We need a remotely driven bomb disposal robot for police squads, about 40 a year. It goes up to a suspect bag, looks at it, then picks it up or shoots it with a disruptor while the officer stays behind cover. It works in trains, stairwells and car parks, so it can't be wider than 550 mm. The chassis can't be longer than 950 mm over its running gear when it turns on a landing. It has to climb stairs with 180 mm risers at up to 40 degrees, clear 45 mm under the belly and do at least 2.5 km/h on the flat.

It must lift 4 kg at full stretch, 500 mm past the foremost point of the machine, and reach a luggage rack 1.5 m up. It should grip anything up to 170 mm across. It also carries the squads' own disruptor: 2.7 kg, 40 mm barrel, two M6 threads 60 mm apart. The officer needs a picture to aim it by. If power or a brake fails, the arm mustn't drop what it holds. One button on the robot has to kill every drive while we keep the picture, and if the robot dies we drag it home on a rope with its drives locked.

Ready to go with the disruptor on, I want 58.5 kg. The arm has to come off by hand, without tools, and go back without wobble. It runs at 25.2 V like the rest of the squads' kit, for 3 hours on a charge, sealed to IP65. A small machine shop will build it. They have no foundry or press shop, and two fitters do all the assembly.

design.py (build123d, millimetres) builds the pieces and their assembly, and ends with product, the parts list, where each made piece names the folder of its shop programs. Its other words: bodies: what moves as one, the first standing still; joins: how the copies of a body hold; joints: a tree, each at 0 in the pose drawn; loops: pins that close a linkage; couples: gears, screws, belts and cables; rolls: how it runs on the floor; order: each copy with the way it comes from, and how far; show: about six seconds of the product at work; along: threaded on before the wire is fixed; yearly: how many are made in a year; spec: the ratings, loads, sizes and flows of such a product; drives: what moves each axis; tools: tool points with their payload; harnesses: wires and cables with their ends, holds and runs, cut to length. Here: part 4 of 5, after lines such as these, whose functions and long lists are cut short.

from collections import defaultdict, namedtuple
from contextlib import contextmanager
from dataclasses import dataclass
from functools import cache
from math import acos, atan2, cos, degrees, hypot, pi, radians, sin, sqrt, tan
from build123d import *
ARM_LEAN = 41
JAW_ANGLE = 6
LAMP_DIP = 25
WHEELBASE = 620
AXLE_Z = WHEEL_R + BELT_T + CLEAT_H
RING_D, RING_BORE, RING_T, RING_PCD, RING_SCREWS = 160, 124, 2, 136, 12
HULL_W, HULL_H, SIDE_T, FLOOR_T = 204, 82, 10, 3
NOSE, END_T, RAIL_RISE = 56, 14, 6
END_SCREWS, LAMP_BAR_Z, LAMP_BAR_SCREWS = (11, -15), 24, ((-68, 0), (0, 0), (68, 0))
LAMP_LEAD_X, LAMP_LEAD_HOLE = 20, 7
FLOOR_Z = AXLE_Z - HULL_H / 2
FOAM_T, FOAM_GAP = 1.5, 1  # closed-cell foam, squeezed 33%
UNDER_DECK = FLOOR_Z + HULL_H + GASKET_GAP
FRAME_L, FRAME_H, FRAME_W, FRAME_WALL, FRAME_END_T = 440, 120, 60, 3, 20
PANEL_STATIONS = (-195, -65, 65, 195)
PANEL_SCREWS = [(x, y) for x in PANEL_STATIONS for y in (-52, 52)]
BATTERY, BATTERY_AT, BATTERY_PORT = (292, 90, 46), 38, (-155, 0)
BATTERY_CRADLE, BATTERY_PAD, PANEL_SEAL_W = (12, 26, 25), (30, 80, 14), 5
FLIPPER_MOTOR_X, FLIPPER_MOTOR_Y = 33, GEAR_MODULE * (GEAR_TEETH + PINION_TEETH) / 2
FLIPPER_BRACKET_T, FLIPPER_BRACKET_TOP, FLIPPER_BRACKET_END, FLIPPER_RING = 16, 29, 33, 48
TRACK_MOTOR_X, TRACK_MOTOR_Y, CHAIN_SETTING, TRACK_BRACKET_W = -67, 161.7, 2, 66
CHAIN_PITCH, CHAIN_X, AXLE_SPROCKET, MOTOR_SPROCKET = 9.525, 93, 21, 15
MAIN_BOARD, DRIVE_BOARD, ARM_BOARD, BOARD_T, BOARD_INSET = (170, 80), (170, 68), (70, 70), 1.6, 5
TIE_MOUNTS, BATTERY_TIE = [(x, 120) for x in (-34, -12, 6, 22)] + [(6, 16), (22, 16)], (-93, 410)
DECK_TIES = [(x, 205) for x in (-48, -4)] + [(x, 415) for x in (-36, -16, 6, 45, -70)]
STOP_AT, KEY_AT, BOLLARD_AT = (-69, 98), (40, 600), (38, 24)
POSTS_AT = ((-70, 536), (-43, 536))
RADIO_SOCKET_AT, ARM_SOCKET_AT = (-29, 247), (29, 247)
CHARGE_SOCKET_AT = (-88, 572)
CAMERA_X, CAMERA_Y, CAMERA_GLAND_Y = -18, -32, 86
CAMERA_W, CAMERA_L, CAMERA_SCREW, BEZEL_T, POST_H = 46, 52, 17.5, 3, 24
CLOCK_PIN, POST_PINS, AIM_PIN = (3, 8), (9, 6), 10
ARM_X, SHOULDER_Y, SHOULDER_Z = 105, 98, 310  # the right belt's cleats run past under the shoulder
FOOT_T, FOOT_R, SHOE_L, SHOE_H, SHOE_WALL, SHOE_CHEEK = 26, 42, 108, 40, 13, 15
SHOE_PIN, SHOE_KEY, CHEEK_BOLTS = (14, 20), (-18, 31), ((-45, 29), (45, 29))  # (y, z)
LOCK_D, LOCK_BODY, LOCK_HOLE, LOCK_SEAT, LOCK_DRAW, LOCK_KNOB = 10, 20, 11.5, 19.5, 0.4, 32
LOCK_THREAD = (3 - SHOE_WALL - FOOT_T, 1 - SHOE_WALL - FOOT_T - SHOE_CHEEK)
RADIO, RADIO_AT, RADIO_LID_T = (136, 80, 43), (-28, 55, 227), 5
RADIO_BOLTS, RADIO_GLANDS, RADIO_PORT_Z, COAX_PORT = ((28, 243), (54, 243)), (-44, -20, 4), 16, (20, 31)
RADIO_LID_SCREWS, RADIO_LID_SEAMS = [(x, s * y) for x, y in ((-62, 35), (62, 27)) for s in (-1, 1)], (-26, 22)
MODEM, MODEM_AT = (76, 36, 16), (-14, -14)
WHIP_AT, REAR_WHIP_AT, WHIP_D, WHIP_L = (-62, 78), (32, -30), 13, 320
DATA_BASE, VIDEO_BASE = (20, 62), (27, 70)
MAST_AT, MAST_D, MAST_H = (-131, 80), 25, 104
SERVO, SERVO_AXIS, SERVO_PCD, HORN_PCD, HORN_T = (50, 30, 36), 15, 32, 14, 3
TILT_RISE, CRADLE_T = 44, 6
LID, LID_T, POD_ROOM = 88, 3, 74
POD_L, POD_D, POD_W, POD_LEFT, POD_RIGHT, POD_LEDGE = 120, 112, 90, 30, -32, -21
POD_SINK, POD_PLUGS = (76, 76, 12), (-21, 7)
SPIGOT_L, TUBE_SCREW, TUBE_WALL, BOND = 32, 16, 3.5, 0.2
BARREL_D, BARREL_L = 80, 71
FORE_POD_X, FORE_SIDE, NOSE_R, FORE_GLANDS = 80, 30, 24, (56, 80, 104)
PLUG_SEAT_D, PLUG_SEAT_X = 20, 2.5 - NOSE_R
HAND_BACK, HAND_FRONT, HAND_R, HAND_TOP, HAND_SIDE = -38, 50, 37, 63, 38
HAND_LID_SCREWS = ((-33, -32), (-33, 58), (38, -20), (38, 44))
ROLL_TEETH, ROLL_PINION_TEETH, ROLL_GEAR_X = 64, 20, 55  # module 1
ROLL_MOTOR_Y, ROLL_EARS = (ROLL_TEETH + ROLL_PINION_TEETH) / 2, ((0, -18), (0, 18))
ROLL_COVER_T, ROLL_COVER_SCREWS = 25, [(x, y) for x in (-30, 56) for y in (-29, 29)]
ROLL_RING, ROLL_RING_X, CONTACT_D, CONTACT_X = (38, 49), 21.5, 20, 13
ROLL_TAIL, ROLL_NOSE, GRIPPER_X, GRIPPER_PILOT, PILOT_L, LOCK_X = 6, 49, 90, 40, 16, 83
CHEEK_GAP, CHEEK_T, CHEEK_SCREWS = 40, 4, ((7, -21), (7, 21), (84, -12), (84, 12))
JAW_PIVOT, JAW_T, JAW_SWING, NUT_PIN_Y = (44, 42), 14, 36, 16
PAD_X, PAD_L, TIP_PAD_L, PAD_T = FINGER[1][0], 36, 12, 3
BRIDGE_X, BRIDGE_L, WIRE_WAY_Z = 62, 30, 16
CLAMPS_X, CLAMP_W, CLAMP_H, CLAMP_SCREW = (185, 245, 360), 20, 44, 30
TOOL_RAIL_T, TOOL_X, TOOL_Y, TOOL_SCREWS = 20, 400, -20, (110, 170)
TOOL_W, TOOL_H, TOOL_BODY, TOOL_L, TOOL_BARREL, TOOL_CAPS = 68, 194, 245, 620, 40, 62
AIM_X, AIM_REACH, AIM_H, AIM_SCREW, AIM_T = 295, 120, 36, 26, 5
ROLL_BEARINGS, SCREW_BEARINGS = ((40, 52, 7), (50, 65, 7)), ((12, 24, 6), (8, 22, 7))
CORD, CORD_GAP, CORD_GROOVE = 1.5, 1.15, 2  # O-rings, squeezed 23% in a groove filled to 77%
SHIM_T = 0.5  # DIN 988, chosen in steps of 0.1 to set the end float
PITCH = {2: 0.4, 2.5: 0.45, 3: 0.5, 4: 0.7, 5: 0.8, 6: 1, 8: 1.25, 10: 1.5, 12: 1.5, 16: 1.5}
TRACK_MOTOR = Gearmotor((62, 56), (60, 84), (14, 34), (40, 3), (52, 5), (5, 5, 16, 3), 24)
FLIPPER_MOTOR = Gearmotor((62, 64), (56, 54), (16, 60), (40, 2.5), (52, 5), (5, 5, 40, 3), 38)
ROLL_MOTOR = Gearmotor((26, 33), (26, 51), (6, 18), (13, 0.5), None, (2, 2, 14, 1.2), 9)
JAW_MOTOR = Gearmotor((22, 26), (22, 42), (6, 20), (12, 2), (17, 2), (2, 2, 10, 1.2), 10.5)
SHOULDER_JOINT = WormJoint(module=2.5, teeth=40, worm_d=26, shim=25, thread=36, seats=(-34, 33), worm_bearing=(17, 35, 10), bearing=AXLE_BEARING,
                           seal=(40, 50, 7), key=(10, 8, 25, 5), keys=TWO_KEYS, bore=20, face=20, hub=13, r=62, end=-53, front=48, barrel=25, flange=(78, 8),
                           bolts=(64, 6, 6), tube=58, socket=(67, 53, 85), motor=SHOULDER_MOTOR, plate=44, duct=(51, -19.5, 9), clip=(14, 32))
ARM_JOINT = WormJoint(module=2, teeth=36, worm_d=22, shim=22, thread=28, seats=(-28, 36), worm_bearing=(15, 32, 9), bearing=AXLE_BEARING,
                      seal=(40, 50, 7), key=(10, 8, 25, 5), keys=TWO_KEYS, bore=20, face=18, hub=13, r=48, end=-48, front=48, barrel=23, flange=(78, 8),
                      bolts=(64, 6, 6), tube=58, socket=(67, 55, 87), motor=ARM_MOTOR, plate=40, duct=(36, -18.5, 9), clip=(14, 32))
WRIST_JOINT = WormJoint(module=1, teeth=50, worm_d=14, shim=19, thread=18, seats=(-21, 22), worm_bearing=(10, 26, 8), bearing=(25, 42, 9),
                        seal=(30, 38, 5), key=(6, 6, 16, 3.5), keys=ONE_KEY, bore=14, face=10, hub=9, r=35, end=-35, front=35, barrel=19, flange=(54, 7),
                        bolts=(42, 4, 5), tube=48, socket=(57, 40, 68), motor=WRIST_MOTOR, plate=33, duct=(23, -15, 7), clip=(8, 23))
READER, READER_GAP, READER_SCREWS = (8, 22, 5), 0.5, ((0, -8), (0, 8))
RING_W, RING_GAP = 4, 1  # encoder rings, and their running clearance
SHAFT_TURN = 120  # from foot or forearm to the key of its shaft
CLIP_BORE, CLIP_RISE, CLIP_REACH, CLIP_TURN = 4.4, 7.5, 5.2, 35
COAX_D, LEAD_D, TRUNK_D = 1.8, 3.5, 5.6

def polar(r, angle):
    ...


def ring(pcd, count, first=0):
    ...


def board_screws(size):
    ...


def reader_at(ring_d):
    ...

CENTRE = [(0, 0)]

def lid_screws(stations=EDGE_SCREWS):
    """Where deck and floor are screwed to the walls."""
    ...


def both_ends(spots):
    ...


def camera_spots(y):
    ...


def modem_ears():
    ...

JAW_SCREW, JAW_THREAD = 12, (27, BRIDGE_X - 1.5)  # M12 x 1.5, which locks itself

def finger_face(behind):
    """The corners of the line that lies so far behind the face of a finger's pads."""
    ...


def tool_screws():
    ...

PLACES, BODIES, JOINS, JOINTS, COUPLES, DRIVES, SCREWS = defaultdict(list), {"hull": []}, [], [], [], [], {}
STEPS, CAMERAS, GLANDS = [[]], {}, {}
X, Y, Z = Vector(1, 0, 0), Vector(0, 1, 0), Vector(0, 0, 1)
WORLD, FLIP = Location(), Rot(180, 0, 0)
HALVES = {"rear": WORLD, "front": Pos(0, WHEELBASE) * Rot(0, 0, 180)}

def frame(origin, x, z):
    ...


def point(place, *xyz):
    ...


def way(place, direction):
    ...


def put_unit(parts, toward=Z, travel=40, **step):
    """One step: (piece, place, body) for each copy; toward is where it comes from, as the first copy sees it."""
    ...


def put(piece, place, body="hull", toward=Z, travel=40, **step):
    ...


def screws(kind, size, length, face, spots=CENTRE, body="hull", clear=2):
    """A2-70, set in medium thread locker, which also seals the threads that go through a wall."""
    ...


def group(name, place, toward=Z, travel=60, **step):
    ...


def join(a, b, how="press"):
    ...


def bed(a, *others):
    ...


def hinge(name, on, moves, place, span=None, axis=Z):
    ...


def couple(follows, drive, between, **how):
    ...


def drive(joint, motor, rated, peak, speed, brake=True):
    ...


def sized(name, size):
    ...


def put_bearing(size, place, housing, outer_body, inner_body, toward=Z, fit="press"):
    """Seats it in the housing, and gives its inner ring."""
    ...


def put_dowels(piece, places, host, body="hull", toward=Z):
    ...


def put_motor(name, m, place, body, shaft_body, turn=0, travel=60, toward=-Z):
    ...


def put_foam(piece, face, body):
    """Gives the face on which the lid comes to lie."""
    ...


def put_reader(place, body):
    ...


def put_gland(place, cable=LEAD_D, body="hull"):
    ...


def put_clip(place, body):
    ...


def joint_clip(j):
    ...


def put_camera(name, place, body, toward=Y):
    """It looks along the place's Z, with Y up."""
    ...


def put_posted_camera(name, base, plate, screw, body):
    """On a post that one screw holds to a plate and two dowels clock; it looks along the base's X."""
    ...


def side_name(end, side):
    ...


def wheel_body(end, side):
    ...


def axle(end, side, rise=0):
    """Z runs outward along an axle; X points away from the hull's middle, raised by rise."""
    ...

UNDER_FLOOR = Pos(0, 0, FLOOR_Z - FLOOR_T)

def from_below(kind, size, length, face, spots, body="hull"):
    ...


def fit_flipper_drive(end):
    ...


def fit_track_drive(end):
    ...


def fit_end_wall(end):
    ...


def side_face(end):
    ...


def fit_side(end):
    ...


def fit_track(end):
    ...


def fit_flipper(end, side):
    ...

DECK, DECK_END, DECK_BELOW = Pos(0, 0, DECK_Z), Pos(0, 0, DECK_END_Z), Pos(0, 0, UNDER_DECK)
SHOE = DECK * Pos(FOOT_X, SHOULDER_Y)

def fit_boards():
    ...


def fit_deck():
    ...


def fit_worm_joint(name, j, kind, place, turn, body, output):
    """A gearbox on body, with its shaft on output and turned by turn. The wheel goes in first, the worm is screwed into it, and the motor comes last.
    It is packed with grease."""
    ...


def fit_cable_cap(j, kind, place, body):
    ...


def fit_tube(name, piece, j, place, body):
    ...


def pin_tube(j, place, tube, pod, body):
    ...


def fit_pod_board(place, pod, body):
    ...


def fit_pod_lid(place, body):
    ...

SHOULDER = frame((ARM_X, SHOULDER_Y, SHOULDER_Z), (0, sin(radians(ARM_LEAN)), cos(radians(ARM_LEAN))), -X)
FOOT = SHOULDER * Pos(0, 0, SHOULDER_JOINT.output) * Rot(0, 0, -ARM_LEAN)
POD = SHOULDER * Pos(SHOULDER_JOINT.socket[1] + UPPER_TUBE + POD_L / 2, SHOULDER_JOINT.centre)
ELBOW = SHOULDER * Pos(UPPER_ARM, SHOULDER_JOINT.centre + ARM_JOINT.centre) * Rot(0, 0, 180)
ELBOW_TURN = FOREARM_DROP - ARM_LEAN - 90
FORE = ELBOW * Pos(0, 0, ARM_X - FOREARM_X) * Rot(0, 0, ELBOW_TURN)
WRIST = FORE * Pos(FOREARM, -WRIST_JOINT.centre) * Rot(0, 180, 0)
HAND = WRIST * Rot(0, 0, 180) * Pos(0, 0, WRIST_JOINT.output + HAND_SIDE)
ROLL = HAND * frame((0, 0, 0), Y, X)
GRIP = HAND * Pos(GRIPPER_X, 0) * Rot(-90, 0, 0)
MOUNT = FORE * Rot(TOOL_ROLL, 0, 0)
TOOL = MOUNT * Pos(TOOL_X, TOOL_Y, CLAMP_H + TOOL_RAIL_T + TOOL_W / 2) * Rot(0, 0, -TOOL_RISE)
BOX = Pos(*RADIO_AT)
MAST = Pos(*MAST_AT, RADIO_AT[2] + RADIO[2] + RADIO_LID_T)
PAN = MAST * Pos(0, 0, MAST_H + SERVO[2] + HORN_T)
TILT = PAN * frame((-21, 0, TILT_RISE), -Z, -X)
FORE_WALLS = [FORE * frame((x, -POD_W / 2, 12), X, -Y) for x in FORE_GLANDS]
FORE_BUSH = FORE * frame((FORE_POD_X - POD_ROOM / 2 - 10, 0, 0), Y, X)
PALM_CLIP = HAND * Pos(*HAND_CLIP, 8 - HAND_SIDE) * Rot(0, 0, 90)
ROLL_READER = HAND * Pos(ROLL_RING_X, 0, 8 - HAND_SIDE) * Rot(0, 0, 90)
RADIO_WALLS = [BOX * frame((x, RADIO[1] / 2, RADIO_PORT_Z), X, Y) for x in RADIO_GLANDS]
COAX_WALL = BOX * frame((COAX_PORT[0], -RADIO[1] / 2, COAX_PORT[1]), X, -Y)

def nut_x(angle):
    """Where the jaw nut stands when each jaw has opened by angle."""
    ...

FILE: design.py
def fit_upper_arm():
    j, body = ARM_JOINT, "upper arm"
    with group(body, WORLD):
        motor, pair = fit_worm_joint("shoulder", SHOULDER_JOINT, "Shoulder", SHOULDER, SHAFT_TURN - ARM_LEAN, body, "hull")
        hinge("shoulder", "hull", body, SHOULDER, [-125 - ARM_LEAN, 85 - ARM_LEAN])
        couple("shoulder worm", "shoulder", pair, ratio=-SHOULDER_JOINT.teeth)
        drive("shoulder", motor, 220, 275, 8)  # 15 N m through the worm at its starting efficiency of 37%; the peak is the bridge's 6 A limit
        put_dowels("Flange dowel", [FOOT * Pos(*spot, -8) for spot in ring(j.bolts[0], 2, SHAFT_TURN)], "Joint shaft-1")
        bed(put("Arm foot", FOOT), "Joint shaft-1")
        screws("Cap screw", 6, 25, FOOT * Pos(0, 0, FOOT_T - 8.5), j.output_bolts)
        put_gland(FOOT * Pos(0, 0, FOOT_T), TRUNK_D)
        fit_tube("shoulder", "Upper arm tube", SHOULDER_JOINT, SHOULDER, body)
        pod = put("Arm pod", POD, body, X)
        pin_tube(j, POD * Pos(-POD_L / 2 - TUBE_SCREW, 0), "Upper arm tube-1", pod, body)
        with group("elbow", POD, X):
            motor, pair = fit_worm_joint("elbow", j, "Joint", ELBOW, SHAFT_TURN + ELBOW_TURN, body, "forearm")
            fit_tube("elbow", "Upper arm tube", j, ELBOW, body)
        pin_tube(j, POD * Pos(POD_L / 2 + TUBE_SCREW, 0), "Upper arm tube-2", pod, body)
        hinge("elbow", body, "forearm", ELBOW, [-280 - ELBOW_TURN, -10 - ELBOW_TURN])  # with the tool on, the hull limits how far it folds
        couple("elbow worm", "elbow", pair, ratio=j.teeth)
        drive("elbow", motor, 120, 150, 18)  # 7.4 N m through the worm at 45%
        fit_pod_board(POD, pod, body)
        put("Pod heat sink", POD * Pos(0, 0, POD_RIGHT) * FLIP, body)
        from_below("Cap screw", 3, 8, POD * Pos(0, 0, POD_RIGHT - 3), board_screws(ARM_BOARD), body)
        put_unit([("Blanking plug", POD * frame((x, -POD_W / 2, 8), X, -Y), body) for x in POD_PLUGS])
    put("Lock pin", SHOE * frame((-FOOT_T / 2 - SHOE_WALL, *SHOE_PIN), Y, -X), path=[[-55, 0, 0], [0, 66, 0], [0, 0, 200]])
    put("Arm plug", DECK * Pos(*ARM_SOCKET_AT))


def fit_forearm():
    j, body = WRIST_JOINT, "forearm"
    barrel = bed(put("Elbow barrel", FORE * Pos(0, 0, -FORE_SIDE - BARREL_L), body), "Joint shaft-2")
    root = bed(put("Forearm root", FORE, body), barrel)
    screws("Cap screw", 6, 90, FORE * Pos(0, 0, 12 - FORE_SIDE), ARM_JOINT.output_bolts, body)
    for wall in FORE_WALLS[:2]:
        put_gland(wall, body=body)
    put("Payload socket", FORE_WALLS[2], body)
    join(put("Cable bush", FORE_BUSH, body, travel=20), root)
    fit_pod_board(FORE * Pos(FORE_POD_X, 0), root, body)
    with group("wrist", FORE, X):
        motor, pair = fit_worm_joint("wrist", j, "Wrist", WRIST, 90, body, "hand")
        fit_tube("wrist", "Forearm tube", j, WRIST, body)
    pin_tube(j, FORE * Pos(FORE_POD_X + LID / 2 + TUBE_SCREW, 0), "Forearm tube-1", root, body)
    hinge("wrist pitch", body, "hand", WRIST, [-90, 90])
    couple("wrist worm", "wrist pitch", pair, ratio=j.teeth)
    drive("wrist pitch", motor, 30, 40, 30)  # 1.5 N m through the worm at 40%


def fit_hand():
    body, face = "hand", ROLL * Pos(ROLL_MOTOR_Y, 0, HAND_FRONT + 3)
    turn = 180 + 180 / ROLL_PINION_TEETH
    housing = bed(put("Hand housing", HAND, body), "Wrist shaft-1")
    screws("Cap screw", 5, 14, HAND * Pos(0, 0, 8 - HAND_SIDE), WRIST_JOINT.output_bolts, body)
    put_clip(PALM_CLIP, body)
    put_reader(ROLL_READER, body)
    motor = put_motor("Roll motor", ROLL_MOTOR, face, body, "roll motor", turn, 90, Z)
    screws("Cap screw", 3, 8, face, ROLL_EARS, body)
    pinion = put("Roll pinion", face * Pos(0, 0, 1) * Rot(0, 0, turn), "roll motor")
    screws("Set screw", 4, 4, face * Rot(0, 0, turn) * frame((-ROLL_MOTOR.shaft[0] / 2 - 4, 0, 14.5), Y, -X), body="roll motor")
    rear = put_bearing(ROLL_BEARINGS[0], ROLL * Pos(0, 0, HAND_FRONT - ROLL_BEARINGS[0][2]), housing, body, "gripper")
    shaft = join(put("Roll shaft", ROLL, "gripper", travel=60), rear)
    join(put(f"Encoder ring {ROLL_RING[0]}", ROLL * Pos(0, 0, ROLL_RING_X - RING_W / 2), "gripper", path=[way(HAND, -22 * X), way(HAND, 70 * Z)]), shaft, "glue")
    with group("roll cover", ROLL):
        cover = bed(put("Roll cover", ROLL * Pos(0, 0, HAND_FRONT), body), housing)
        join(put_bearing(ROLL_BEARINGS[1], ROLL * Pos(0, 0, HAND_FRONT + 15), cover, body, "gripper", -Z), shaft)
    screws("Cap screw", 4, 25, ROLL * Pos(0, 0, HAND_FRONT + ROLL_COVER_T - 8), ROLL_COVER_SCREWS, body)
    hinge("wrist roll", body, "gripper", ROLL)
    hinge("roll motor", body, "roll motor", face)
    couple("roll motor", "wrist roll", [pinion, shaft], ratio=-ROLL_TEETH / ROLL_PINION_TEETH)
    drive("wrist roll", motor, 10, 15, 60)


LOOPS = []


def fit_gripper():
    body, line, (x, y), nut_at = "gripper", GRIP * frame((0, 0, 0), Y, X), JAW_PIVOT, nut_x(JAW_ANGLE)
    put(f"O-ring {GRIPPER_PILOT - 2 * CORD:g}", line * Pos(0, 0, -PILOT_L - CORD_GAP / 2), body)
    with group(body, GRIP, X, 80):
        base = put("Gripper base", GRIP, body)
        motor = put_motor("Jaw motor", JAW_MOTOR, line, body, "jaw screw")
        bed(motor[0], base)
        screws("Cap screw", 2, 8, line * Pos(0, 0, 3.5), ring(JAW_MOTOR.screws[0], 4, 45), body)
        join(put("Contact plate", ROLL, body, -Z), motor[0], "glue")
        with group("jaw screw and bearing", line):  # a sleeve over the screw presses them into the base by the outer ring
            screw = put("Jaw screw", line, "jaw screw")
            join(screw, put_bearing(SCREW_BEARINGS[0], line * Pos(0, 0, 6), base, body, "jaw screw", -Z))
        with group("jaw nut", GRIP, X):
            nut = put("Jaw nut", GRIP * Pos(nut_at, 0), "jaw nut")
            for pin in put_unit([("Nut pin", GRIP * Pos(nut_at, s * NUT_PIN_Y, -12), "jaw nut") for s in (-1, 1)]):
                join(pin, nut)
        put(sized("Shim", (SCREW_BEARINGS[1][0], 14, SHIM_T)), line * Pos(0, 0, BRIDGE_X - SHIM_T), "jaw screw")
        with group("gripper bridge", GRIP, X):
            bridge = put("Gripper bridge", GRIP * Pos(BRIDGE_X, 0), body)
            join(put_bearing(SCREW_BEARINGS[1], line * Pos(0, 0, BRIDGE_X), bridge, body, "jaw screw", -Z), screw)
            join(put("Gripper camera", line * Pos(0, 0, BRIDGE_X + BRIDGE_L), body), bridge, "glue")
        cheeks = []
        for face in (GRIP, GRIP * FLIP):
            cheeks.append(put("Gripper cheek", face * Pos(0, 0, CHEEK_GAP / 2), body))
            screws("Button screw", 4, 12, face * Pos(0, 0, CHEEK_GAP / 2 + CHEEK_T), CHEEK_SCREWS, body)
        for name, face in (("left jaw", GRIP), ("right jaw", GRIP * FLIP)):
            pivot = face * Pos(x, y) * Rot(0, 0, JAW_ANGLE)
            slot = Vector(*polar(1, 90 - JAW_SWING / 2))
            with group(name, pivot, slot):
                jaw = put("Jaw", pivot, name)
                corner = finger_face(PAD_T)
                for piece, a, b in zip(("Jaw pad", "Jaw pad", "Tip pad"), corner, corner[1:]):
                    join(put(piece, pivot * frame((a + b) / 2, b - a, (b - a).cross(Z)), name, travel=10), jaw, "glue")
            put_unit([("Jaw spacer", pivot * turn * Pos(0, 0, JAW_T / 2 + 0.1), body) for turn in (WORLD, FLIP)], Y, 30)
            pin = put("Jaw pin", pivot * Pos(0, 0, -25), body, travel=60)
            for cheek in cheeks:
                join(pin, cheek)
            hinge(name, body, name, pivot, [-JAW_ANGLE, JAW_SWING - JAW_ANGLE])
            LOOPS.append({"type": "slot", "between": [name, "jaw nut"], "at": point(face, nut_at, NUT_PIN_Y, 0), "axis": way(face, Z), "along": way(pivot, slot)})
    for side in (-1, 1):
        screws("Countersunk screw", 5, 12, ROLL * frame((0, side * ROLL_NOSE / 2, LOCK_X), X, side * Y), body=body)
    unit = put_unit([("Slip ring", ROLL * Pos(0, 0, HAND_BACK), "hand"), ("Slip ring rotor", ROLL, body)], -Z, 60)
    bed(unit[0], "Hand housing-1")
    join(unit[1], "Roll shaft-1", "glue")
    from_below("Button screw", 3, 8, ROLL * Pos(0, 0, HAND_BACK - 3), ring(32, 3), "hand")
    JOINTS.append({"name": "jaws", "type": "slide", "on": body, "moves": "jaw nut", "at": point(GRIP, nut_at, 0, 0), "axis": way(GRIP, X),
                   "range": [round(nut_x(0) - nut_at + 0.01, 2), round(nut_x(JAW_SWING) - nut_at - 0.01, 2)]})
    hinge("jaw screw", body, "jaw screw", line)
    couple("jaw screw", "jaws", [screw, nut], ratio=-360 / PITCH[JAW_SCREW])
    drive("jaws", motor, 2350, 3000, 2.2, False)


def fit_radio():
    with group("radio module", WORLD, -X):
        put("Radio box", BOX)
        put("Radio modem", BOX * Pos(*MODEM_AT, 5))
        screws("Cap screw", 3, 8, BOX * Pos(*MODEM_AT, 8), modem_ears())
        for wall, cable in zip(RADIO_WALLS, (LEAD_D, LEAD_D, TRUNK_D)):
            put_gland(wall, cable)
        join(put("Coax grommet", COAX_WALL * Pos(0, 0, -6)), "Radio box-1")
    from_below("Cap screw", 6, 25, FOOT * Pos(0, 0, 10), [(z - SHOULDER_Z, y - SHOULDER_Y) for y, z in RADIO_BOLTS])
    put("Radio plug", DECK * Pos(*RADIO_SOCKET_AT))
    rim = put_foam("Radio gasket", BOX * Pos(0, 0, RADIO[2] - FOAM_GAP), "hull")
    with group("mast", WORLD, path=[[0, 0, 10], [-24, 0, 0], [0, 0, 60]]):
        lid = put("Radio lid", rim)
        for name, spot, base in (("Data", WHIP_AT, DATA_BASE), ("Video", REAR_WHIP_AT, VIDEO_BASE)):
            bed(put(f"{name} antenna base", Pos(*spot, MAST.position.Z)), lid)
            put("Antenna nut", Pos(*spot, MAST.position.Z - RADIO_LID_T) * FLIP)
            put("Whip", Pos(*spot, MAST.position.Z + base[1]))
        with group("pan and tilt head", WORLD):
            put("Mast", MAST)
            case = PAN * Pos(0, 0, -HORN_T) * Rot(0, 0, 180)
            drive("pan", put_unit([("Servo", case, "hull"), ("Servo horn", case, "pan")]), 1.5, 4, 90, False)
            from_below("Cap screw", 2.5, 8, MAST * Pos(0, 0, MAST_H - 4), ring(SERVO_PCD, 4, 45))
            put("Pan bracket", PAN, "pan")
            screws("Cap screw", 2.5, 8, PAN * Pos(0, 0, 4), ring(HORN_PCD, 4, 45), "pan")
            drive("tilt", put_unit([("Servo", TILT, "pan"), ("Servo horn", TILT, "tilt")]), 1.5, 4, 90, False)
            from_below("Cap screw", 2.5, 8, TILT * Pos(0, 0, -SERVO[2] - 4), ring(SERVO_PCD, 4, 45), "pan")
            cradle = TILT * Pos(0, 0, HORN_T)
            put("Camera cradle", cradle, "tilt")
            screws("Cap screw", 2.5, 8, cradle * Pos(0, 0, CRADLE_T - 2.8), ring(HORN_PCD, 4, 45), "tilt")
            put_camera("mast camera", cradle * frame((0, -CAMERA_L / 2, CRADLE_T + CAMERA_W / 2), Z, -Y), "tilt")
            screws("Button screw", 6, 12, cradle * frame((CAMERA_W / 2 + CRADLE_T, 0, CRADLE_T + CAMERA_W / 2), Y, X), body="tilt")
        from_below("Button screw", 8, 20, MAST * Pos(0, 0, -RADIO_LID_T), CENTRE)
    screws("Button screw", 4, 12, rim * Pos(0, 0, RADIO_LID_T), RADIO_LID_SCREWS)
    hinge("pan", "hull", "pan", PAN, [-90, 90])
    hinge("tilt", "pan", "tilt", TILT, [-45, 45])


def fit_clamp(piece, place, screw, gripped):
    """Round the place's Z axis, with its flats toward +Y and -Y."""
    halves = [put(piece, place * Rot(0, 0, turn), "forearm", Y, 30) for turn in (0, 180)]
    for half, turn in zip(halves, (0, 180)):
        screws("Cap screw", 5, 25, place * Rot(0, 0, turn) * frame((screw, 13.5, 0), X, Y), body="forearm")
        join(half, gripped, "clamp")


def fit_tool():
    body = "forearm"
    for x in CLAMPS_X:
        fit_clamp("Tool clamp", MOUNT * frame((x, 0, 0), Y, X), CLAMP_SCREW, "Forearm tube-1")
    put("Work lamp", MOUNT * FLIP * Pos(CLAMPS_X[1], 0, CLAMP_H + 28) * Rot(0, 0, -LAMP_DIP), body, travel=15)  # it shines past the hand, on the ground ahead
    with group("tool", MOUNT):
        put_unit([("Tool", TOOL, body), ("Tool knob", TOOL, body)] + [("Tool end cap", TOOL * Pos(0, s * TOOL_CAPS), body) for s in (-1, 1)])
        put("Tool rail", MOUNT * Pos(0, 0, CLAMP_H), body, -Z)
        from_below("Button screw", 6, 30, MOUNT * Pos(0, 0, CLAMP_H), tool_screws(), body)
        fit_clamp("Aim clamp", TOOL * frame((AIM_X, 0, 0), Z, X), AIM_SCREW, "Tool-1")
        arm = TOOL * frame((AIM_X, -AIM_H, 0), X, -Y)
        put_dowels("Clock pin", [arm * Pos(0, AIM_PIN, 3 - CLOCK_PIN[1])], "Aim clamp-1", body)
        with group("aim camera and arm", arm):
            put("Aim arm", arm, body)
            put_posted_camera("aim camera", arm * Pos(AIM_REACH, 0, AIM_T), AIM_T, 35, body)
        screws("Button screw", 6, 16, arm * Pos(0, 0, AIM_T), body=body)
    screws("Button screw", 6, 35, MOUNT * Pos(0, 0, CLAMP_H + TOOL_RAIL_T), [(x, 0) for x in CLAMPS_X], body)
    put("Payload plug", FORE_WALLS[2], body)


def plan():
    floor = put("Floor", UNDER_FLOOR)
    for mount in put_unit([("Tie mount", Pos(*spot, FLOOR_Z), "hull") for spot in both_ends(TIE_MOUNTS) + [BATTERY_TIE]]):
        join(mount, floor, "glue")
    for fit in (fit_track_drive, fit_flipper_drive, fit_end_wall, fit_side):
        for end in HALVES:
            fit(end)
    from_below("Button screw", 4, 10, UNDER_FLOOR, lid_screws())
    for k, end in enumerate(HALVES, 1):
        chain = put("Chain", axle(end, -1) * Pos(0, 0, CHAIN_X) * Rot(0, 0, 180), in_place="wound")  # laid on open, and closed with a joining link
        couple(f"{side_name(end, -1)} track motor", wheel_body(end, -1), [f"Motor sprocket-{k}", f"Axle sprocket-{3 - k}"], belt=chain)
    fit_boards()
    for end in HALVES:
        fit_track(end)
    fit_deck()
    for x in PANEL_STATIONS[1:-1]:
        join(put("Battery pad", side_face("front") * Pos(x, 0, SIDE_T + FRAME_W + FOAM_GAP - BATTERY_PAD[2])), "Frame panel-2", "glue")
    for end in HALVES:
        panel = put_foam("Panel gasket", side_face(end) * Pos(0, 0, SIDE_T + FRAME_W), "hull")
        put("Frame panel", panel)
        screws("Button screw", 3, 6, panel * Pos(0, 0, RING_T), PANEL_SCREWS)
        for side in (-1, 1):
            fit_flipper(end, side)
    fit_upper_arm()
    fit_forearm()
    fit_hand()
    fit_gripper()
    fit_cable_cap(WRIST_JOINT, "Wrist", WRIST, "forearm")
    fit_tool()
    fit_cable_cap(SHOULDER_JOINT, "Shoulder", SHOULDER, "upper arm")
    fit_cable_cap(ARM_JOINT, "Joint", ELBOW, "upper arm")
    fit_pod_lid(POD * Pos(0, 0, POD_LEFT), "upper arm")
    fit_pod_lid(FORE * Pos(FORE_POD_X, 0, FORE_SIDE - LID_T), "forearm")
    join(put("Elbow cap", FORE * Pos(0, 0, FORE_SIDE - LID_T), "forearm"), "Forearm root-1")
    put("Blanking plug", FORE * frame((PLUG_SEAT_X, 0, 0), Y, -X), "forearm")
    lid = put_foam("Hand gasket", HAND * Pos(0, 0, HAND_SIDE - LID_T), "hand")
    put("Hand lid", lid, "hand")
    screws("Button screw", 3, 8, lid * Pos(0, 0, LID_T), HAND_LID_SCREWS, "hand")
    fit_radio()


plan()

# VBAT   battery, 25.2 V, 30 A fuse and protection in the pack; XT60 at the pack and at the main board. The deck's charge
#        socket feeds it with 5 A through a diode and a 7 A fuse, so that its pins are dead without a charger.
# +24VM  VBAT behind relays K1 and K2 in series, 30 A, each with its coil behind one contact of the stop button. K1 closes first
#        and charges the rail through a resistor; the controller reads both relays back, and won't start on a welded one.
#        A diode returns braking energy to the battery while they are open, and a suppressor clamps the rest.
#        Fused 15 A for each drive board and 7.5 A for the arm; the controllers draw 11 A and 5 A at most, and 26 A in all:
#        joints that work together under full load share that, and run slower.
# +24V_BRAKE  behind K1, a 2 A fuse and the stop button's second contact: a stop drops the hull's brakes even while it rolls.
# +24V_FIRE   +24VM behind a 1.5 A fuse, the key's third position and arming relay K3, which otherwise earths it. The payload and each
#        pair of binding posts have a two-pole relay of their own, which cuts off both leads and shorts them until it is fired.
# +24VL  VBAT behind a 3 A fuse and the key switch, 2.5 A: logic, radio, cameras, lamps, and the pan and tilt servos,
#        which go on working after a stop.
# +5V and +3V3 are made from +24VL on each board, 1 A, for encoders, Hall sensors and logic.
# VID_GND  the return of the arm's cameras, which meets GND at the main board only and so carries no motor current.
# Drive board, one for each half: track motor J3 (12 A a phase, 22 A peak), its Halls and brake J5; flipper motor J4 (5 A peak),
#        its Halls and brake J6, its encoder J7; light bar J8.
# Arm board 1: shoulder motor and brake J3 (4.8 A, 6 A peak), encoder J5; elbow J4 and J6, alike. At rest the brakes hold.
# Arm board 2: wrist motor and brake J3 (2.2 A), encoder J5; roll motor and brake J4, encoder J6; jaw motor (2 A peak), its
#        counter and the gripper camera J7, through the slip ring; aim camera J8; work lamp J9; payload socket J10.
#        The jaws' count is kept while the power is off, and set anew whenever they shut empty.
# Main board: arm J6, radio J7, stop button J8, key J9, driving cameras J10 and J11, binding posts J12 and J13, charge socket J14.
# The radio modem feeds the mast camera and the bus of the pan and tilt servos.
# There is no fan: gap pads lead the bridges' heat into the floor and the pods.

# Free lengths from hold to hold, run by run
CUT_LENGTHS = {
    "rear feed": (80,), "rear bus": (60,), "rear track phases": (110,), "rear track sensors": (135,), "rear flipper phases": (125, 75),
    "rear flipper sensors": (135, 75), "rear flipper encoder": (135, 110, 85), "rear light bar": (135, 110, 112), "front feed": (80,),
    "front bus": (60,), "front track phases": (110,), "front track sensors": (135,), "front flipper phases": (125, 75),
    "front flipper sensors": (135, 75), "front flipper encoder": (135, 110, 85), "front light bar": (135, 110, 112), "battery": (140, 155),
    "stop button": (120, 130), "key switch": (120, 185), "binding posts 1": (120, 145), "binding posts 2": (120, 140), "radio socket": (125,),
    "arm socket": (145,), "rear camera": (120, 165, 112, 44.5), "front camera": (120, 165, 112, 44.5), "shoulder motor": (140,),
    "shoulder encoder": (385,), "elbow motor": (130,), "elbow encoder": (380,), "wrist motor": (255,), "wrist encoder": (470,),
    "shoulder trunk": (370, 130, 24.5, 212), "elbow trunk": (350, 245, 65), "hand": (65, 50, 85, 325, 125, 105, 105, 70),
    "aim camera": (90, 1296, 44), "work lamp": (95, 240), "payload": (345,), "radio": (46, 135), "pan servo": (47, 150, 105),
    "mast camera": (47, 195, 245, 44.5), "tilt servo": (225,), "data aerial": (78,), "video aerial": (39, 120), "charge socket": (120, 175),
    "payload socket": (60,), "jaw motor": (52,), "gripper camera": (92, 50, 32),
}
HARNESSES = []
COLOURS = ("yellow", "green", "blue", "white", "orange", "violet", "grey", "brown")
TRUNK = [("+24VM", 20, 5), ("+24VL", 24, 1), ("CANH", 26, 0.05), ("+24V_FIRE", 26, 0.5), ("VID_GRIP", 26, 0.02),
         ("GND", 20, 5), ("GND", 24, 1), ("CANL", 26, 0.05), ("VID_GND", 26, 0.2), ("VID_AIM", 26, 0.02)]
BUS = [("+24VL", 24, 1), ("GND", 24, 1), ("CANH", 26, 0.05), ("CANL", 26, 0.05)]
RADIO_LINK = BUS + [("VIDEO", 26, 0.02), ("GND", 26, 0.02)]


def socket(board, ref):
    return {"board": board, "ref": ref, "keyed": "numbered sleeve and lead length"}


def leads(copy, place, at, out, by="lead", **more):
    return {"on": copy, "by": by, "at": point(place, *at), "out": way(place, out), **more}


def deck_plug(k, spot, plug, key):
    return leads(f"Deck socket-{k}", DECK * Pos(*spot), (0, -40, 31), -Y, "M17 10", drawn=plug, keyed=key)


def held(place, at, along, **how):
    return {**how, "at": point(place, *at), "along": way(place, Vector(along).normalized())}


def path(place, *spots):
    return [point(place, *spot) for spot in spots]


def nearest(piece, place, *at):
    spot = (place * Pos(*at)).position if at else place.position
    return f"{piece}-{1 + min(range(len(PLACES[piece])), key=lambda k: (PLACES[piece][k].position - spot).length)}"


def gland(place):
    return held(place, (0, 0, 11.5), Z, by=min(GLANDS, key=lambda name: (GLANDS[name].position - place.position).length))


def clip(place, along):
    return held(place, (0, 0, CLIP_RISE), along, by=nearest("Cable clip", place))


def tie(half, spot, rise=5, level=FLOOR_Z):
    return held(half, (*spot, level + rise), Y, tie=nearest("Tie mount", half, *spot, level))


def threaded(end):
    return {**end, "fitted_in_place": True}


def signals(*nets, amps=0.05):
    return [(net, 26, amps) for net in nets]


def colour(net, k):
    return "black" if net == "GND" else "red" if net[0] in "+V" and "VID" not in net else COLOURS[k % len(COLOURS)]


def wires(cores, start="a", end="b", skin="PTFE"):
    """(net, AWG, amps) for each pin in turn."""
    return [[net, f"{start}.{k + 1}", f"{end}.{k + 1}", f"AWG{awg} {colour(net, k)} {'silicone' if awg < 20 else skin}", amps]
            for k, (net, awg, amps) in enumerate(cores)]


def jacketed(cores, d, jacket):
    return [{"kind": f"{len(cores)}x{0.14 if d == LEAD_D else 0.25} {jacket} PUR robot cable", "d": d, "from": "a", "to": "b",
             "cores": [[net, str(k + 1), str(k + 1), colour(net, k) + " 0.5 mm2" * (awg == 20), amps] for k, (net, awg, amps) in enumerate(cores)]}]


def harness(name, after, ends, runs, conductors=(), holds=None, cables=()):
    """A run is (cover, stops); a stop is the name of an end or hold, a point, or a hold that only this run passes."""
    holds, lengths, laid = dict(holds or {}), iter(CUT_LENGTHS.get(name, ())), []
    for cover, stops in runs:
        via = []
        for stop in stops[:-1]:
            if isinstance(stop, dict):
                holds[f"h{len(holds) + 1}"], stop = stop, f"h{len(holds) + 1}"
            via += [stop, next(lengths, 0)] if isinstance(stop, str) else [stop]
        laid.append({"via": via + stops[-1:], **({"cover": cover} if cover else {}), **({"dressed": True} if len(stops) > 40 else {})})
    HARNESSES.append({"name": name, "after": after, "ends": ends, "holds": holds, "runs": laid, "wires": list(conductors), "cables": list(cables)})


def lead(name, after, start, stops, end, cores, cover="twisted"):
    harness(name, after, {"a": start, "b": end}, [(cover, ["a", *stops, "b"])], wires(cores))


def outside_lead(name, after, start, stops, end, cores, d=LEAD_D, jacket="black"):
    harness(name, after, {"a": threaded(start), "b": end}, [(None, ["a", *stops, "b"])], cables=jacketed(cores, d, jacket))


def camera_gland(name):
    return gland(CAMERAS[name] * Pos(0, 0, -CAMERA_L) * FLIP)


def camera_end(name, **more):
    return leads(nearest("Camera module", CAMERAS[name]), CAMERAS[name], (0, 0, -20), -Z, **more)

def wire_half(k, end):
    half, board, main, after = HALVES[end], f"Drive board-{k}", "Main board-1", "Drive board-2"
    track, flipper, back = f"Track motor-{k}", f"Flipper motor-{k}", TRACK_MOTOR_X + TRACK_MOTOR.head[1] + TRACK_MOTOR.motor[1]
    phases = lambda name, awg, amps: [(f"{name}_{phase}", awg, amps) for phase in "UVW"]
    halls = lambda name: signals("+5V", "GND", f"{name}_H1", f"{name}_H2", f"{name}_H3") + [("+24V_BRAKE", 24, 0.3), (f"{name}_BRAKE", 24, 0.3)]
    under = lambda spot, x: path(half, ((spot[0] + x) / 2, 199, 98), (spot[0], 193, 76), (spot[0], TRACK_MOTOR_Y, 64.5)) + [tie(half, spot)]
    flank = FLIPPER_MOTOR_Y + (FLIPPER_MOTOR.motor[0] - 1) / 2
    lead(f"{end} feed", after, socket(main, f"J{1 + k}"), path(half, (37, 268, 114)), socket(board, "J1"), [("GND", 16, 11), (f"+24V_{end.upper()}>+24VM", 16, 11)], None)
    lead(f"{end} bus", after, socket(main, f"J{3 + k}"), path(half, (-25, 268, 98)), socket(board, "J2"), BUS + [("+24V_BRAKE", 24, 0.6)])
    lead(f"{end} track phases", after, socket(board, "J3"), path(half, (56, 206, 118), (86, 198, 120), (90, 178, 114)), leads(track, half, (back, 170, 112), X), phases("TRACK", 16, 12), None)
    lead(f"{end} track sensors", after, socket(board, "J5"), path(half, (30, 216, 100), (70, 218, 102), (88, 190, 96)), leads(track, half, (back, 174, 94), X), halls("TRACK"))
    lead(f"{end} flipper phases", after, socket(board, "J4"), under(TIE_MOUNTS[0], -52) + path(half, (-55, 98, 80)), leads(flipper, half, (-72, flank, AXLE_Z), Y), phases("FLIPPER", 20, 3))
    lead(f"{end} flipper sensors", after, socket(board, "J6"), under(TIE_MOUNTS[1], -28) + path(half, (-28, 96, 80)), leads(flipper, half, (-48, flank, AXLE_Z), Y), halls("FLIPPER"))
    lead(f"{end} flipper encoder", after, socket(board, "J7"), under(TIE_MOUNTS[2], -10) + [tie(half, TIE_MOUNTS[4])] + path(half, (6, -16, 74), (10, -27, 98)),
         leads(f"Encoder reader-{k}", half, (FLIPPER_MOTOR_X - READER[2], reader_at(FLIPPER_RING)[0], AXLE_Z), -X), signals("+5V", "GND", "ANGLE"))
    lead(f"{end} light bar", after, threaded(socket(board, "J8")), under(TIE_MOUNTS[3], 3) + [tie(half, TIE_MOUNTS[5])] + path(half, (19, -10, 69), (16, -24, 82), (17, -24, 114)),
         leads(f"Light bar-{k}", half, (LAMP_LEAD_X, RAIL_RISE - NOSE, AXLE_Z + LAMP_BAR_Z), Y), signals("+24VL", "LIGHT", amps=0.2))


def wire_deck():
    """The deck's leads are tied to its underside, and plugged in while it is held above the hull."""
    main, after, box = "Main board-1", "@left track frame", side_face("front") * Pos(0, 0, SIDE_T)
    ties = [{**tie(WORLD, spot, -5.2, UNDER_DECK), "after": "Bollard-1"} for spot in DECK_TIES]
    over = lambda k: path(WORLD, (DECK_TIES[k][0], TRACK_MOTOR_Y if k < 2 else WHEELBASE - TRACK_MOTOR_Y, UNDER_DECK - 5))
    lead("battery", after, socket(main, "J1"),
         path(WORLD, (-84, 338, 124), (-92, 366, 92)) + [tie(WORLD, BATTERY_TIE, 8)] + path(box, (-150, -8, -20), (-155, 0, 0), (-154, 0, 20)),
         leads("Battery-1", box, (BATTERY_AT - BATTERY[0] / 2, 0, 36), -X, "XT60"), [("GND", 12, 26), ("VBAT", 12, 26)], None)
    lead("stop button", after, socket(main, "J8"), path(WORLD, (-34, 270, 118)) + [ties[0]] + over(0) + path(WORLD, (-52, 124, 122), (-62, 106, 110)),
         leads("Stop button-1", DECK, (*STOP_AT, -28), -Z), [("+24VL", 24, 0.1), ("STOP", 24, 0.1), ("BRAKE_FEED", 24, 1.3), ("+24V_BRAKE", 24, 1.3)])
    lead("key switch", after, socket(main, "J9"), path(WORLD, (62, 352, 122)) + [ties[5]] + over(5) + path(WORLD, (40, 565, 136)),
         leads("Key switch-1", DECK_END, (KEY_AT[0], KEY_AT[1] - 8, -13), -Y), [("KEY", 22, 2.5), ("+24VL", 22, 2.5), ("FIRE_FEED", 22, 1), ("FIRE_KEY", 22, 1)])
    lead("charge socket", after, threaded(socket(main, "J14")), path(WORLD, (-44, 356, 122)) + [ties[6]] + over(6) + path(WORLD, (-92, 520, 128), (-92, 556, 124)),
         leads("Charge socket-1", DECK, (*CHARGE_SOCKET_AT, -10), -Z), [("GND", 20, 5), ("CHARGE", 20, 5)])
    for k, (x, y) in enumerate(POSTS_AT, 1):
        tags = {str(pin): point(DECK, x, y + offset, -9) for pin, offset in ((1, -9.5), (2, 9.5))}
        lead(f"binding posts {k}", after, socket(main, f"J{11 + k}"), path(WORLD, (x + 45, 352, 122)) + [ties[1 + k]] + over(1 + k) + path(WORLD, (x + 6, 508, 126)),
             leads(f"Binding posts-{k}", DECK, (x, y, -9), -Z, "solder", pins=tags), [(f"AUX{k}_A", 24, 0.5), (f"AUX{k}_B", 24, 0.5)])
    lead("radio socket", after, threaded(socket(main, "J7")), path(WORLD, (-70, 262, 104), (-60, 232, 108), (-34, 238, 116)),
         leads("Deck socket-1", DECK, (*RADIO_SOCKET_AT, -10), -Z), RADIO_LINK)
    lead("arm socket", after, threaded(socket(main, "J6")), path(WORLD, (78, 274, 114), (66, 236, 112), (36, 238, 114)),
         leads("Deck socket-2", DECK, (*ARM_SOCKET_AT, -10), -Z), [({"+24VM": "+24V_ARM>", "VID_GND": "GND>"}.get(net, "") + net, *size) for net, *size in TRUNK])
    for end, ref, k, spot, s in zip(HALVES, ("J10", "J11"), (1, 4), camera_spots(CAMERA_GLAND_Y), (-1, 1)):
        name, wall = f"{end} camera", DECK * Pos(*spot)
        outside_lead(name, after, socket(main, ref), path(WORLD, (10 + 12 * s, WHEELBASE / 2 + 42 * s, 120)) + [ties[k]] + over(k)
                     + path(wall, (6, -26 * s, -25), (1, -6 * s, -21)) + [gland(wall)] + path(wall, (0, 12 * s, 40), (0, 45 * s, 47)) + [camera_gland(name)],
                     camera_end(name, after="Bollard-1"), signals("+24VL", "GND", f"VID_{end.upper()}"), jacket="grey")


def duct_way(j, place):
    """From the tube, past the motor and through the duct into the cable cap."""
    y, z, _ = j.duct
    return path(place, (motor_end(j), y, z), (j.socket[1] + 5, y, z), (j.front - 3, y, z), (j.front - 12, y, j.back + 1))


def motor_end(j):
    return j.motor_x + j.motor.head[1] + j.motor.motor[1]


def axis_way(j, place):
    """On from the duct, through the clip on the gearbox's back, and into the hollow shaft."""
    return duct_way(j, place) + [clip(place * joint_clip(j), -X)] + path(place, (1, 0.4 * j.clip[1], j.back - 8), (0, 0, j.back + 5), (0, 0, j.output))


def wire_joint(name, j, place, board, pod, channel, after, side, amps=4.8):
    """side: the end of the pod that the joint lies beyond."""
    motor, encoder, x = {"A": ("J3", "J5", -1), "B": ("J4", "J6", 1)}[channel]
    lead(f"{name} motor", after, socket(board, motor), path(pod, (x * 18 + side * 4, -18, 14), (side * 45, -5, 4)), leads(f"{name.title()} motor-1", place, (motor_end(j), j.centre, 0), X),
         [(f"{channel}1", 20, amps), (f"{channel}2", 20, amps), ("+24VM", 20, 0.2), (f"{channel}_BRAKE", 20, 0.2)])
    r = j.bearing[0] / 2 + 11
    lead(f"{name} encoder", after, threaded(socket(board, encoder)), path(pod, (x * 29 + side * 3, 12, 4), (side * 48, 6, -4)) + duct_way(j, place) + path(place, (*j.clip_screw[0], j.back - 6.5), *[(*polar(r, a), j.back - 2) for a in (125, 140)]),
         leads(nearest("Encoder reader", place), place, (reader_at(j.ring)[0], READER[1] / 2, j.back - 2.5), Y), signals("+5V", "GND", f"{channel}_ANGLE"))


def wire_arm():
    upper, lower, pod = "Arm board-1", "Arm board-2", FORE * Pos(FORE_POD_X, 0)
    wire_joint("shoulder", SHOULDER_JOINT, SHOULDER, upper, POD, "A", "Lock pin-1", -1)
    wire_joint("elbow", ARM_JOINT, ELBOW, upper, POD, "B", "Lock pin-1", 1)
    wire_joint("wrist", WRIST_JOINT, WRIST, lower, pod, "A", "@wrist", 1, 2.2)
    stripped = {**held(FOOT, (0, 0, 12), Z, by="strip"), "body": "hull"}
    harness("shoulder trunk", "Arm plug-1", {"pod": threaded(socket(upper, "J1")), "a": stripped, "b": deck_plug(2, ARM_SOCKET_AT, "Arm plug-1", "key B")},
            [("twisted", ["pod", *path(POD, (-22, 18, 18), (-48, 2, 8)), *axis_way(SHOULDER_JOINT, SHOULDER), "a"]),
             (None, ["a", gland(FOOT * Pos(0, 0, FOOT_T)), *path(WORLD, (-4, 112, SHOULDER_Z - 15), (4, 142, 243), (26, 176, 186)), "b"])],
            wires(TRUNK, "pod", "a"), cables=jacketed(TRUNK, TRUNK_D, "grey"))
    lead("elbow trunk", "@wrist", threaded(socket(upper, "J2")), path(POD, (22, 18, 18), (48, 6, 8)) + axis_way(ARM_JOINT, ELBOW) + path(FORE, (-3, 0, -20), (8, 0, -2))
         + [held(FORE_BUSH, (0, 0, 4), Z, by="Cable bush-1")] + path(pod, (-28, 6, 8), (-20, 20, 18)), threaded(socket(lower, "J1")), TRUNK)
    hand = axis_way(WRIST_JOINT, WRIST) + path(HAND, (-2, 6, -22))
    gripper = [("C1", 26, 1.4), ("C2", 26, 1.4)] + signals("+5V", "GND", "C_COUNT", "+24V_CAM", "VID_GND", "VID_GRIP")
    harness("hand", "Slip ring-1",
            {"drive": threaded(socket(lower, "J4")), "count": threaded(socket(lower, "J6")), "grip": threaded(socket(lower, "J7")),
             "motor": leads("Roll motor-1", HAND, (-12, ROLL_MOTOR_Y, 12.5), Z), "ring": leads("Slip ring-1", HAND, (-22, 0, 11), Z),
             "reader": leads(nearest("Encoder reader", ROLL_READER), ROLL_READER, (READER[0] / 2, 0, READER[2] / 2), X)},
            [(None, ["drive", *path(pod, (22, -18, 14)), "pod"]), (None, ["count", *path(pod, (31, 12, 4)), "pod"]), (None, ["grip", *path(pod, (4, -16, 8)), "pod"]),
             ("twisted", ["pod", *hand, "palm"]), (None, ["palm", *path(HAND, (-8, 40, -19), (-12, 22, -8), (-12, 22, 16), (-12, 32, 28)), "motor"]),
             (None, ["palm", *path(HAND, (-14, 42, -20), (-25, 22, 0), (-23, 10, 24)), "ring"]),
             (None, ["palm", *path(HAND, (6, 44, -24), (20, 30, -26)), "reader"])],
            wires([("B1", 24, 0.9), ("B2", 24, 0.9), ("+24VM", 26, 0.1), ("B_BRAKE", 26, 0.1)], "drive", "motor")
            + wires(signals("+5V", "GND", "B_ANGLE"), "count", "reader") + wires(gripper, "grip", "ring"),
            {"pod": held(pod, (55, 0, 4), X), "palm": clip(PALM_CLIP, X)})
    pads = lambda spot, row: leads("Contact plate-1", GRIP, (CONTACT_X + 3 - GRIPPER_X, *spot), X, "solder", row=way(GRIP, row), pitch=2)
    lead("jaw motor", "@gripper bridge", pads((0, -14), Y), path(GRIP, (-56, -7, -12.5), (-42, -13.5, -5)),
         leads("Jaw motor-1", GRIP, (-32, 0.5 - JAW_MOTOR.motor[0] / 2, 0), -Y), gripper[:5], None)
    lead("gripper camera", "@gripper bridge", pads((0, 14), Y),
         path(GRIP, (-50, 1, 14.5), (-20, 0, WIRE_WAY_Z)) + [held(GRIP, (15, 0, WIRE_WAY_Z), X, by="glue", on="Gripper base-1")] + path(GRIP, (38, 0, 18.6))
         + [held(GRIP, (BRIDGE_X + 2, 2.5, 18), X, by="glue", on="Gripper bridge-1")] + path(GRIP, (75, 0, 14), (73.5, 0, 4)),
         leads("Gripper camera-1", GRIP, (BRIDGE_X + BRIDGE_L - 13, 0, 0), -X), gripper[5:], None)
    walls = [gland(wall) for wall in FORE_WALLS[:2]]
    bow = path(FORE_WALLS[0], *[(45 - polar(45, a)[0], a / 8, 21 + polar(45, a)[1]) for a in range(15, 91, 15)])
    coil = path(TOOL, *[(40 + 1.87 * k, polar(8, 45 * k)[0] - 118, polar(8, 45 * k)[1]) for k in range(129)])
    # A coiled cord: three cores in a closed, heat-set PUR jacket, on which both glands seal
    harness("aim camera", "@tool", {"a": threaded(socket(lower, "J8")), "b": camera_end("aim camera")},
            [("sleeve", ["a", *path(pod, (-28, 0, 12)), "wall"]), ("sleeve", ["wall", *bow, *coil, camera_gland("aim camera"), "b"])],
            wires([(net, 24, 0.1) for net in ("+24V_CAM", "VID_GND", "VID_AIM")], skin="flex"), {"wall": walls[0]})
    outside_lead("work lamp", "@tool", socket(lower, "J9"), path(pod, (-22, -6, 14), (-3, -22, 14)) + [walls[1]] + path(FORE, (92, -88, 2), (140, -66, -44), (190, -4, -66)),
                 leads("Work lamp-1", PLACES["Work lamp"][0], (-22, 0, 0), -X), signals("+24VL", "LAMP", amps=0.4))
    firing = signals("PAYLOAD_A", "PAYLOAD_B", amps=0.5)
    lead("payload socket", "@tool", threaded(socket(lower, "J10")), path(pod, (28, -10, 10)), leads("Payload socket-1", FORE_WALLS[2], (0, 0, -6), -Z), firing)
    outside_lead("payload", "Payload plug-1", leads("Payload socket-1", FORE_WALLS[2], (0, 0, 40), Z, "M12 2", drawn="Payload plug-1"),
                 path(FORE, (122, -118, 20), (240, -84, 56), (335, -18, 86)), leads("Tool knob-1", TOOL, (-26, 0, 0), -X), firing, jacket="grey")


def wire_radio():
    modem, face, top, after = "Radio modem-1", MODEM_AT[1] + MODEM[1] / 2, 5 + MODEM[2], "Radio plug-1"
    ports = [leads(modem, BOX, (x, face, RADIO_PORT_Z), Y, f"JST PH {pins}", row=[1, 0, 0]) for x, pins in zip(RADIO_GLANDS, (3, 4, 6))]
    walls, pan = [gland(wall) for wall in RADIO_WALLS], PLACES["Servo"][0]
    servo_bus = signals("+24VL", "GND", amps=0.5) + signals("SERVO_A", "SERVO_B")
    on_mast = lambda angle, z: held(MAST, (*polar((MAST_D + LEAD_D) / 2 + 0.3, angle), z), Z, tie="Mast-1")
    outside_lead("radio", after, ports[2], [walls[2]] + path(WORLD, (-25, 144, 232), (-28, 174, 190)),
                 deck_plug(1, RADIO_SOCKET_AT, "Radio plug-1", "key A, green"), RADIO_LINK, TRUNK_D, "grey")
    outside_lead("pan servo", after, ports[1], [walls[1]] + path(WORLD, (-62, 136, 252), (-110, 112, 280)) + [on_mast(45, 40)] + path(MAST, (10, 30, 86), (8, 38, 106)),
                 leads("Servo-1", pan, (-6, -SERVO[1] / 2, -20), -Y, after="@mast"), servo_bus)
    outside_lead("mast camera", after, ports[0], [walls[0]] + path(WORLD, (-90, 136, 252), (-140, 112, 284), (-150, 80, 298)) + [on_mast(250, 62)]
                 + path(PAN, (-22, -46, -40), (-46, -88, 0), (-53, -76, 38)) + [camera_gland("mast camera")],
                 camera_end("mast camera", after="@mast"), signals("+24VL", "GND", "VID_MAST"), jacket="grey")
    lead("tilt servo", "@mast", leads("Servo-1", pan, (-SERVO_AXIS, 0, -24), -X), path(PAN, (44, 0, -10), (44, 0, 60), (14, 0, 104)),
         leads("Servo-2", TILT, (-SERVO_AXIS, 0, -21), -X), servo_bus, "sleeve")
    aerials = (("data aerial", leads(modem, BOX, (0, -4, top), Z, "U.FL", exit=[0, 1, 0]), path(BOX, (-4, 20, 24), (-24, 27, 22)),
                leads("Data antenna base-1", Pos(*WHIP_AT, MAST.position.Z), (0, 0, -8), -Z)),
               ("video aerial", threaded(leads(modem, BOX, (COAX_PORT[0], 0, top), Z, "U.FL", exit=[0, -1, 0])),
                [held(COAX_WALL, (0, 0, -3), Z, by="Coax grommet-1")] + path(WORLD, (-6, -12, 246), (12, -28, 228), (29, -30, 238)),
                leads("Video antenna base-1", Pos(*REAR_WHIP_AT, MAST.position.Z), (0, 0, -8), -Z)))
    for name, start, stops, end in aerials:
        harness(name, after, {"a": start, "b": end}, [(None, ["a", *stops, "b"])], cables=[{"kind": "coax RG178", "d": COAX_D, "from": "a", "to": "b"}])


for number, name in enumerate(HALVES, 1):
    wire_half(number, name)
wire_deck()
wire_arm()
wire_radio()

# ---------------------------------------------------------------- Pieces

ALLOY, STRONG, SHEET = "aluminium 6061-T6", "aluminium 7075-T6", "aluminium 5052-H32"
STEEL, STAINLESS, BRONZE = "alloy steel 42CrMo4", "stainless steel 303", "phosphor bronze"
ACETAL, TREAD, EPDM, FOAM = "acetal (POM)", "rubber NR", "rubber EPDM", "foam"
BLACK, GREY, PLUM, CLEAR_COAT = "#18181c anodised", "#4a4c52 anodised", "#4a2635 anodised", "aluminium"
BRIGHT, DARK, PLASTIC, RUBBER, DUSTY = "bright steel", "blackened steel", "black plastic", "black rubber", "#50545a rubber"


def made(folder, material=ALLOY, finish=BLACK, **more):
    return {"folder": folder, "material": material, "finish": finish, **more}


def bought(name, material, finish, grams, *threads, **more):
    return {"bought": name, "material": material, "finish": finish, "grams": grams, **({"threads": list(threads)} if threads else {}), **more}


def thread(d, start, end, spot=(0, 0), male=False):
    return {"male": male, "d": d, "pitch": PITCH[d], "from": [*spot, start], "to": [*spot, end]}


def gearmotor(piece, m, name, grams, shaft_grams):
    face = [thread(m.screws[1], 0, -2.5 * m.screws[1], spot) for spot in ring(m.screws[0], 4, 45)] if m.screws else []
    return {piece: bought(name, "steel", "dark grey steel", grams, *face), piece + " shaft": bought(name, "steel C45", "steel", shaft_grams)}


def bearing(size, name, grams):
    name = f"{name}, {size[0]} x {size[1]} x {size[2]}"
    return {sized(f"{side} ring", size): bought(name, "bearing steel 100Cr6", BRIGHT, round(share * grams, 1)) for side, share in (("Outer", 0.65), ("Inner", 0.35))}


STOP_UNIT = "emergency stop button 16 mm, 30 mm head, twist release, 2 NC, IP65"
KEY_UNIT = "key switch 16 mm with flag key, 3 positions with detents, 2 poles, 24 V 3 A, IP67"
SERVO_UNIT = "sealed bus servo actuator 50 x 30 x 36, 24 V, 4 N m stall, absolute encoder"
SLIP_UNIT = "capsule slip ring 22 mm, 8 ways, 2 A, IP65, with spring contacts on its rotor"
TOOL_UNIT = "disruptor payload, as supplied by its own maker"
PLUG_UNIT = "circular cable plug M16, angled, 2 pins of 8 A and 8 of 3 A, 60 V, IP67"

PIECES = {
    "Floor": made("floor", SHEET),
    "Side plate": made("side_plate"),
    "End wall": made("end_wall"),
    "Deck": made("deck"),
    "Deck gasket": made("deck_gasket", EPDM, RUBBER),
    "Track frame": made("track_frame"),
    "Corner bar": made("corner_bar"),
    "Frame end": made("frame_end", "ABS", PLASTIC),
    "Jack block": made("jack_block"),
    "Tension shoe": made("tension_shoe", STRONG, GREY),
    "Battery cradle": made("battery_cradle", "ABS", PLASTIC),
    "Battery pad": made("battery_pad", FOAM, RUBBER),
    "Upper strip": made("upper_strip", ACETAL, PLASTIC),
    "Frame panel": made("frame_panel", SHEET),
    "Slide strip": made("slide_strip", ACETAL, PLASTIC),
    "Track bracket": made("track_bracket", ALLOY, CLEAR_COAT),
    "Flipper bracket": made("flipper_bracket", ALLOY, CLEAR_COAT),
    "Pinion cage": made("pinion_cage", ALLOY, CLEAR_COAT),
    "Axle housing": made("axle_housing", ALLOY, CLEAR_COAT),
    "Wheel shaft": made("wheel_shaft", STRONG, GREY),
    "Main wheel": made("main_wheel", ACETAL, PLASTIC),
    "Root wheel": made("root_wheel", ACETAL, PLASTIC),
    "Wheel ring": made("wheel_ring", SHEET),
    "Main belt": made("main_belt", TREAD, DUSTY),
    "Flipper belt": made("flipper_belt", TREAD, DUSTY),
    "Flipper shaft": made("flipper_shaft", "bearing steel 100Cr6", BRIGHT),
    "Flipper gear": made("flipper_gear", STEEL, DARK),
    "Flipper pinion": made("flipper_pinion", STEEL, DARK),
    "Flipper hub": made("flipper_hub", STRONG),
    "Hub cap": made("hub_cap", STAINLESS, BRIGHT),
    "Flipper beam": made("flipper_beam"),
    "Flipper disc": made("flipper_disc", SHEET),
    "Tensioner": made("tensioner", STRONG, CLEAR_COAT),
    "Tip wheel": made("tip_wheel", ACETAL, PLASTIC),
    "Tip disc": made("tip_disc", SHEET),
    "Tip axle": made("tip_axle", STAINLESS, BRIGHT),
    "Accessory rail": made("accessory_rail"),
    "Deck heat sink": made("deck_sink"),
    "Camera body": made("camera_body"),
    "Camera bezel": made("camera_bezel", SHEET, CLEAR_COAT),
    "Camera post": made("camera_post", ALLOY, GREY),
    "Bollard": made("bollard", ALLOY, GREY),
    "Arm shoe": made("arm_shoe"),
    "Shoe cheek": made("shoe_cheek", STRONG, threads=[{"male": False, "d": LOCK_D, "pitch": PITCH[LOCK_D], "from": [FOOT_T / 2, *SHOE_PIN], "to": [FOOT_T / 2 + SHOE_CHEEK, *SHOE_PIN]}]),
    "Lock pin": made("lock_pin", STAINLESS, BRIGHT, threads=[thread(LOCK_D, *LOCK_THREAD, male=True)]),
    "Socket flange": made("socket_flange", SHEET, "#1fae6a anodised"),
    "Arm foot": made("arm_foot"),
    "Radio box": made("radio_box"),
    "Radio lid": made("radio_lid"),
    "Mast": made("mast"),
    "Pan bracket": made("pan_bracket"),
    "Camera cradle": made("camera_cradle"),
    "Shoulder housing": made("shoulder_housing"),
    "Shoulder cover": made("shoulder_cover"),
    "Shoulder cable cap": made("shoulder_cable_cap"),
    "Shoulder cap gasket": made("shoulder_cap_gasket", FOAM, RUBBER),
    "Shoulder worm cap": made("shoulder_worm_cap", ALLOY, GREY),
    "Shoulder worm": made("shoulder_worm", STEEL, BRIGHT),
    "Shoulder motor plate": made("shoulder_motor_plate", STRONG, CLEAR_COAT),
    "Joint housing": made("joint_housing"),
    "Joint cover": made("joint_cover"),
    "Joint cable cap": made("joint_cable_cap"),
    "Joint worm cap": made("joint_worm_cap", ALLOY, GREY),
    "Joint worm": made("joint_worm", STEEL, BRIGHT),
    "Joint motor plate": made("joint_motor_plate", STRONG, CLEAR_COAT),
    "Joint shaft": made("joint_shaft", STRONG),
    "Wrist housing": made("wrist_housing", ALLOY, CLEAR_COAT),
    "Wrist cover": made("wrist_cover", ALLOY, CLEAR_COAT),
    "Wrist cable cap": made("wrist_cable_cap", ALLOY, CLEAR_COAT),
    "Wrist worm cap": made("wrist_worm_cap", ALLOY, CLEAR_COAT),
    "Wrist worm": made("wrist_worm", STEEL, BRIGHT),
    "Wrist motor plate": made("wrist_motor_plate", STRONG, CLEAR_COAT),
    "Wrist shaft": made("wrist_shaft", STRONG, GREY),
    "Upper arm tube": made("upper_arm_tube"),
    "Forearm tube": made("forearm_tube"),
    "Arm pod": made("arm_pod"),
    "Pod lid": made("pod_lid", SHEET, PLUM),
    "Pod heat sink": made("pod_sink"),
    "Elbow barrel": made("elbow_barrel"),
    "Forearm root": made("forearm_root"),
    "Elbow cap": made("elbow_cap", ALLOY, CLEAR_COAT),
    "Hand housing": made("hand_housing", ALLOY, CLEAR_COAT),
    "Hand lid": made("hand_lid", SHEET, CLEAR_COAT),
    "Roll cover": made("roll_cover", ALLOY, CLEAR_COAT),
    "Roll shaft": made("roll_shaft", STRONG, GREY),
    "Roll pinion": made("roll_pinion", STAINLESS, BRIGHT),
    "Gripper base": made("gripper_base", ALLOY, CLEAR_COAT),
    "Gripper cheek": made("gripper_cheek", ALLOY, CLEAR_COAT),
    "Gripper bridge": made("gripper_bridge", ALLOY, CLEAR_COAT),
    "Jaw screw": made("jaw_screw", STAINLESS, BRIGHT, threads=[thread(JAW_SCREW, *JAW_THREAD, male=True)]),
    "Jaw nut": made("jaw_nut", BRONZE, "bronze", threads=[{"male": False, "d": JAW_SCREW, "pitch": PITCH[JAW_SCREW], "from": [-7, 0, 0], "to": [7, 0, 0]}]),
    "Jaw": made("jaw", STRONG, CLEAR_COAT),
    "Jaw pad": made("jaw_pad", TREAD, RUBBER),
    "Tip pad": made("tip_pad", TREAD, RUBBER),
    "Tool clamp": made("tool_clamp"),
    "Aim clamp": made("aim_clamp"),
    "Tool rail": made("tool_rail", ALLOY, GREY),
    "Aim arm": made("aim_arm"),
    "Wheel bush": made("wheel_bush", STRONG, CLEAR_COAT),
    "Radio gasket": made("radio_gasket", FOAM, RUBBER),
    "Panel gasket": made("panel_gasket", FOAM, RUBBER),
    "Pod gasket": made("pod_gasket", FOAM, RUBBER),
    "Hand gasket": made("hand_gasket", FOAM, RUBBER),
    "Joint cap gasket": made("joint_cap_gasket", FOAM, RUBBER),
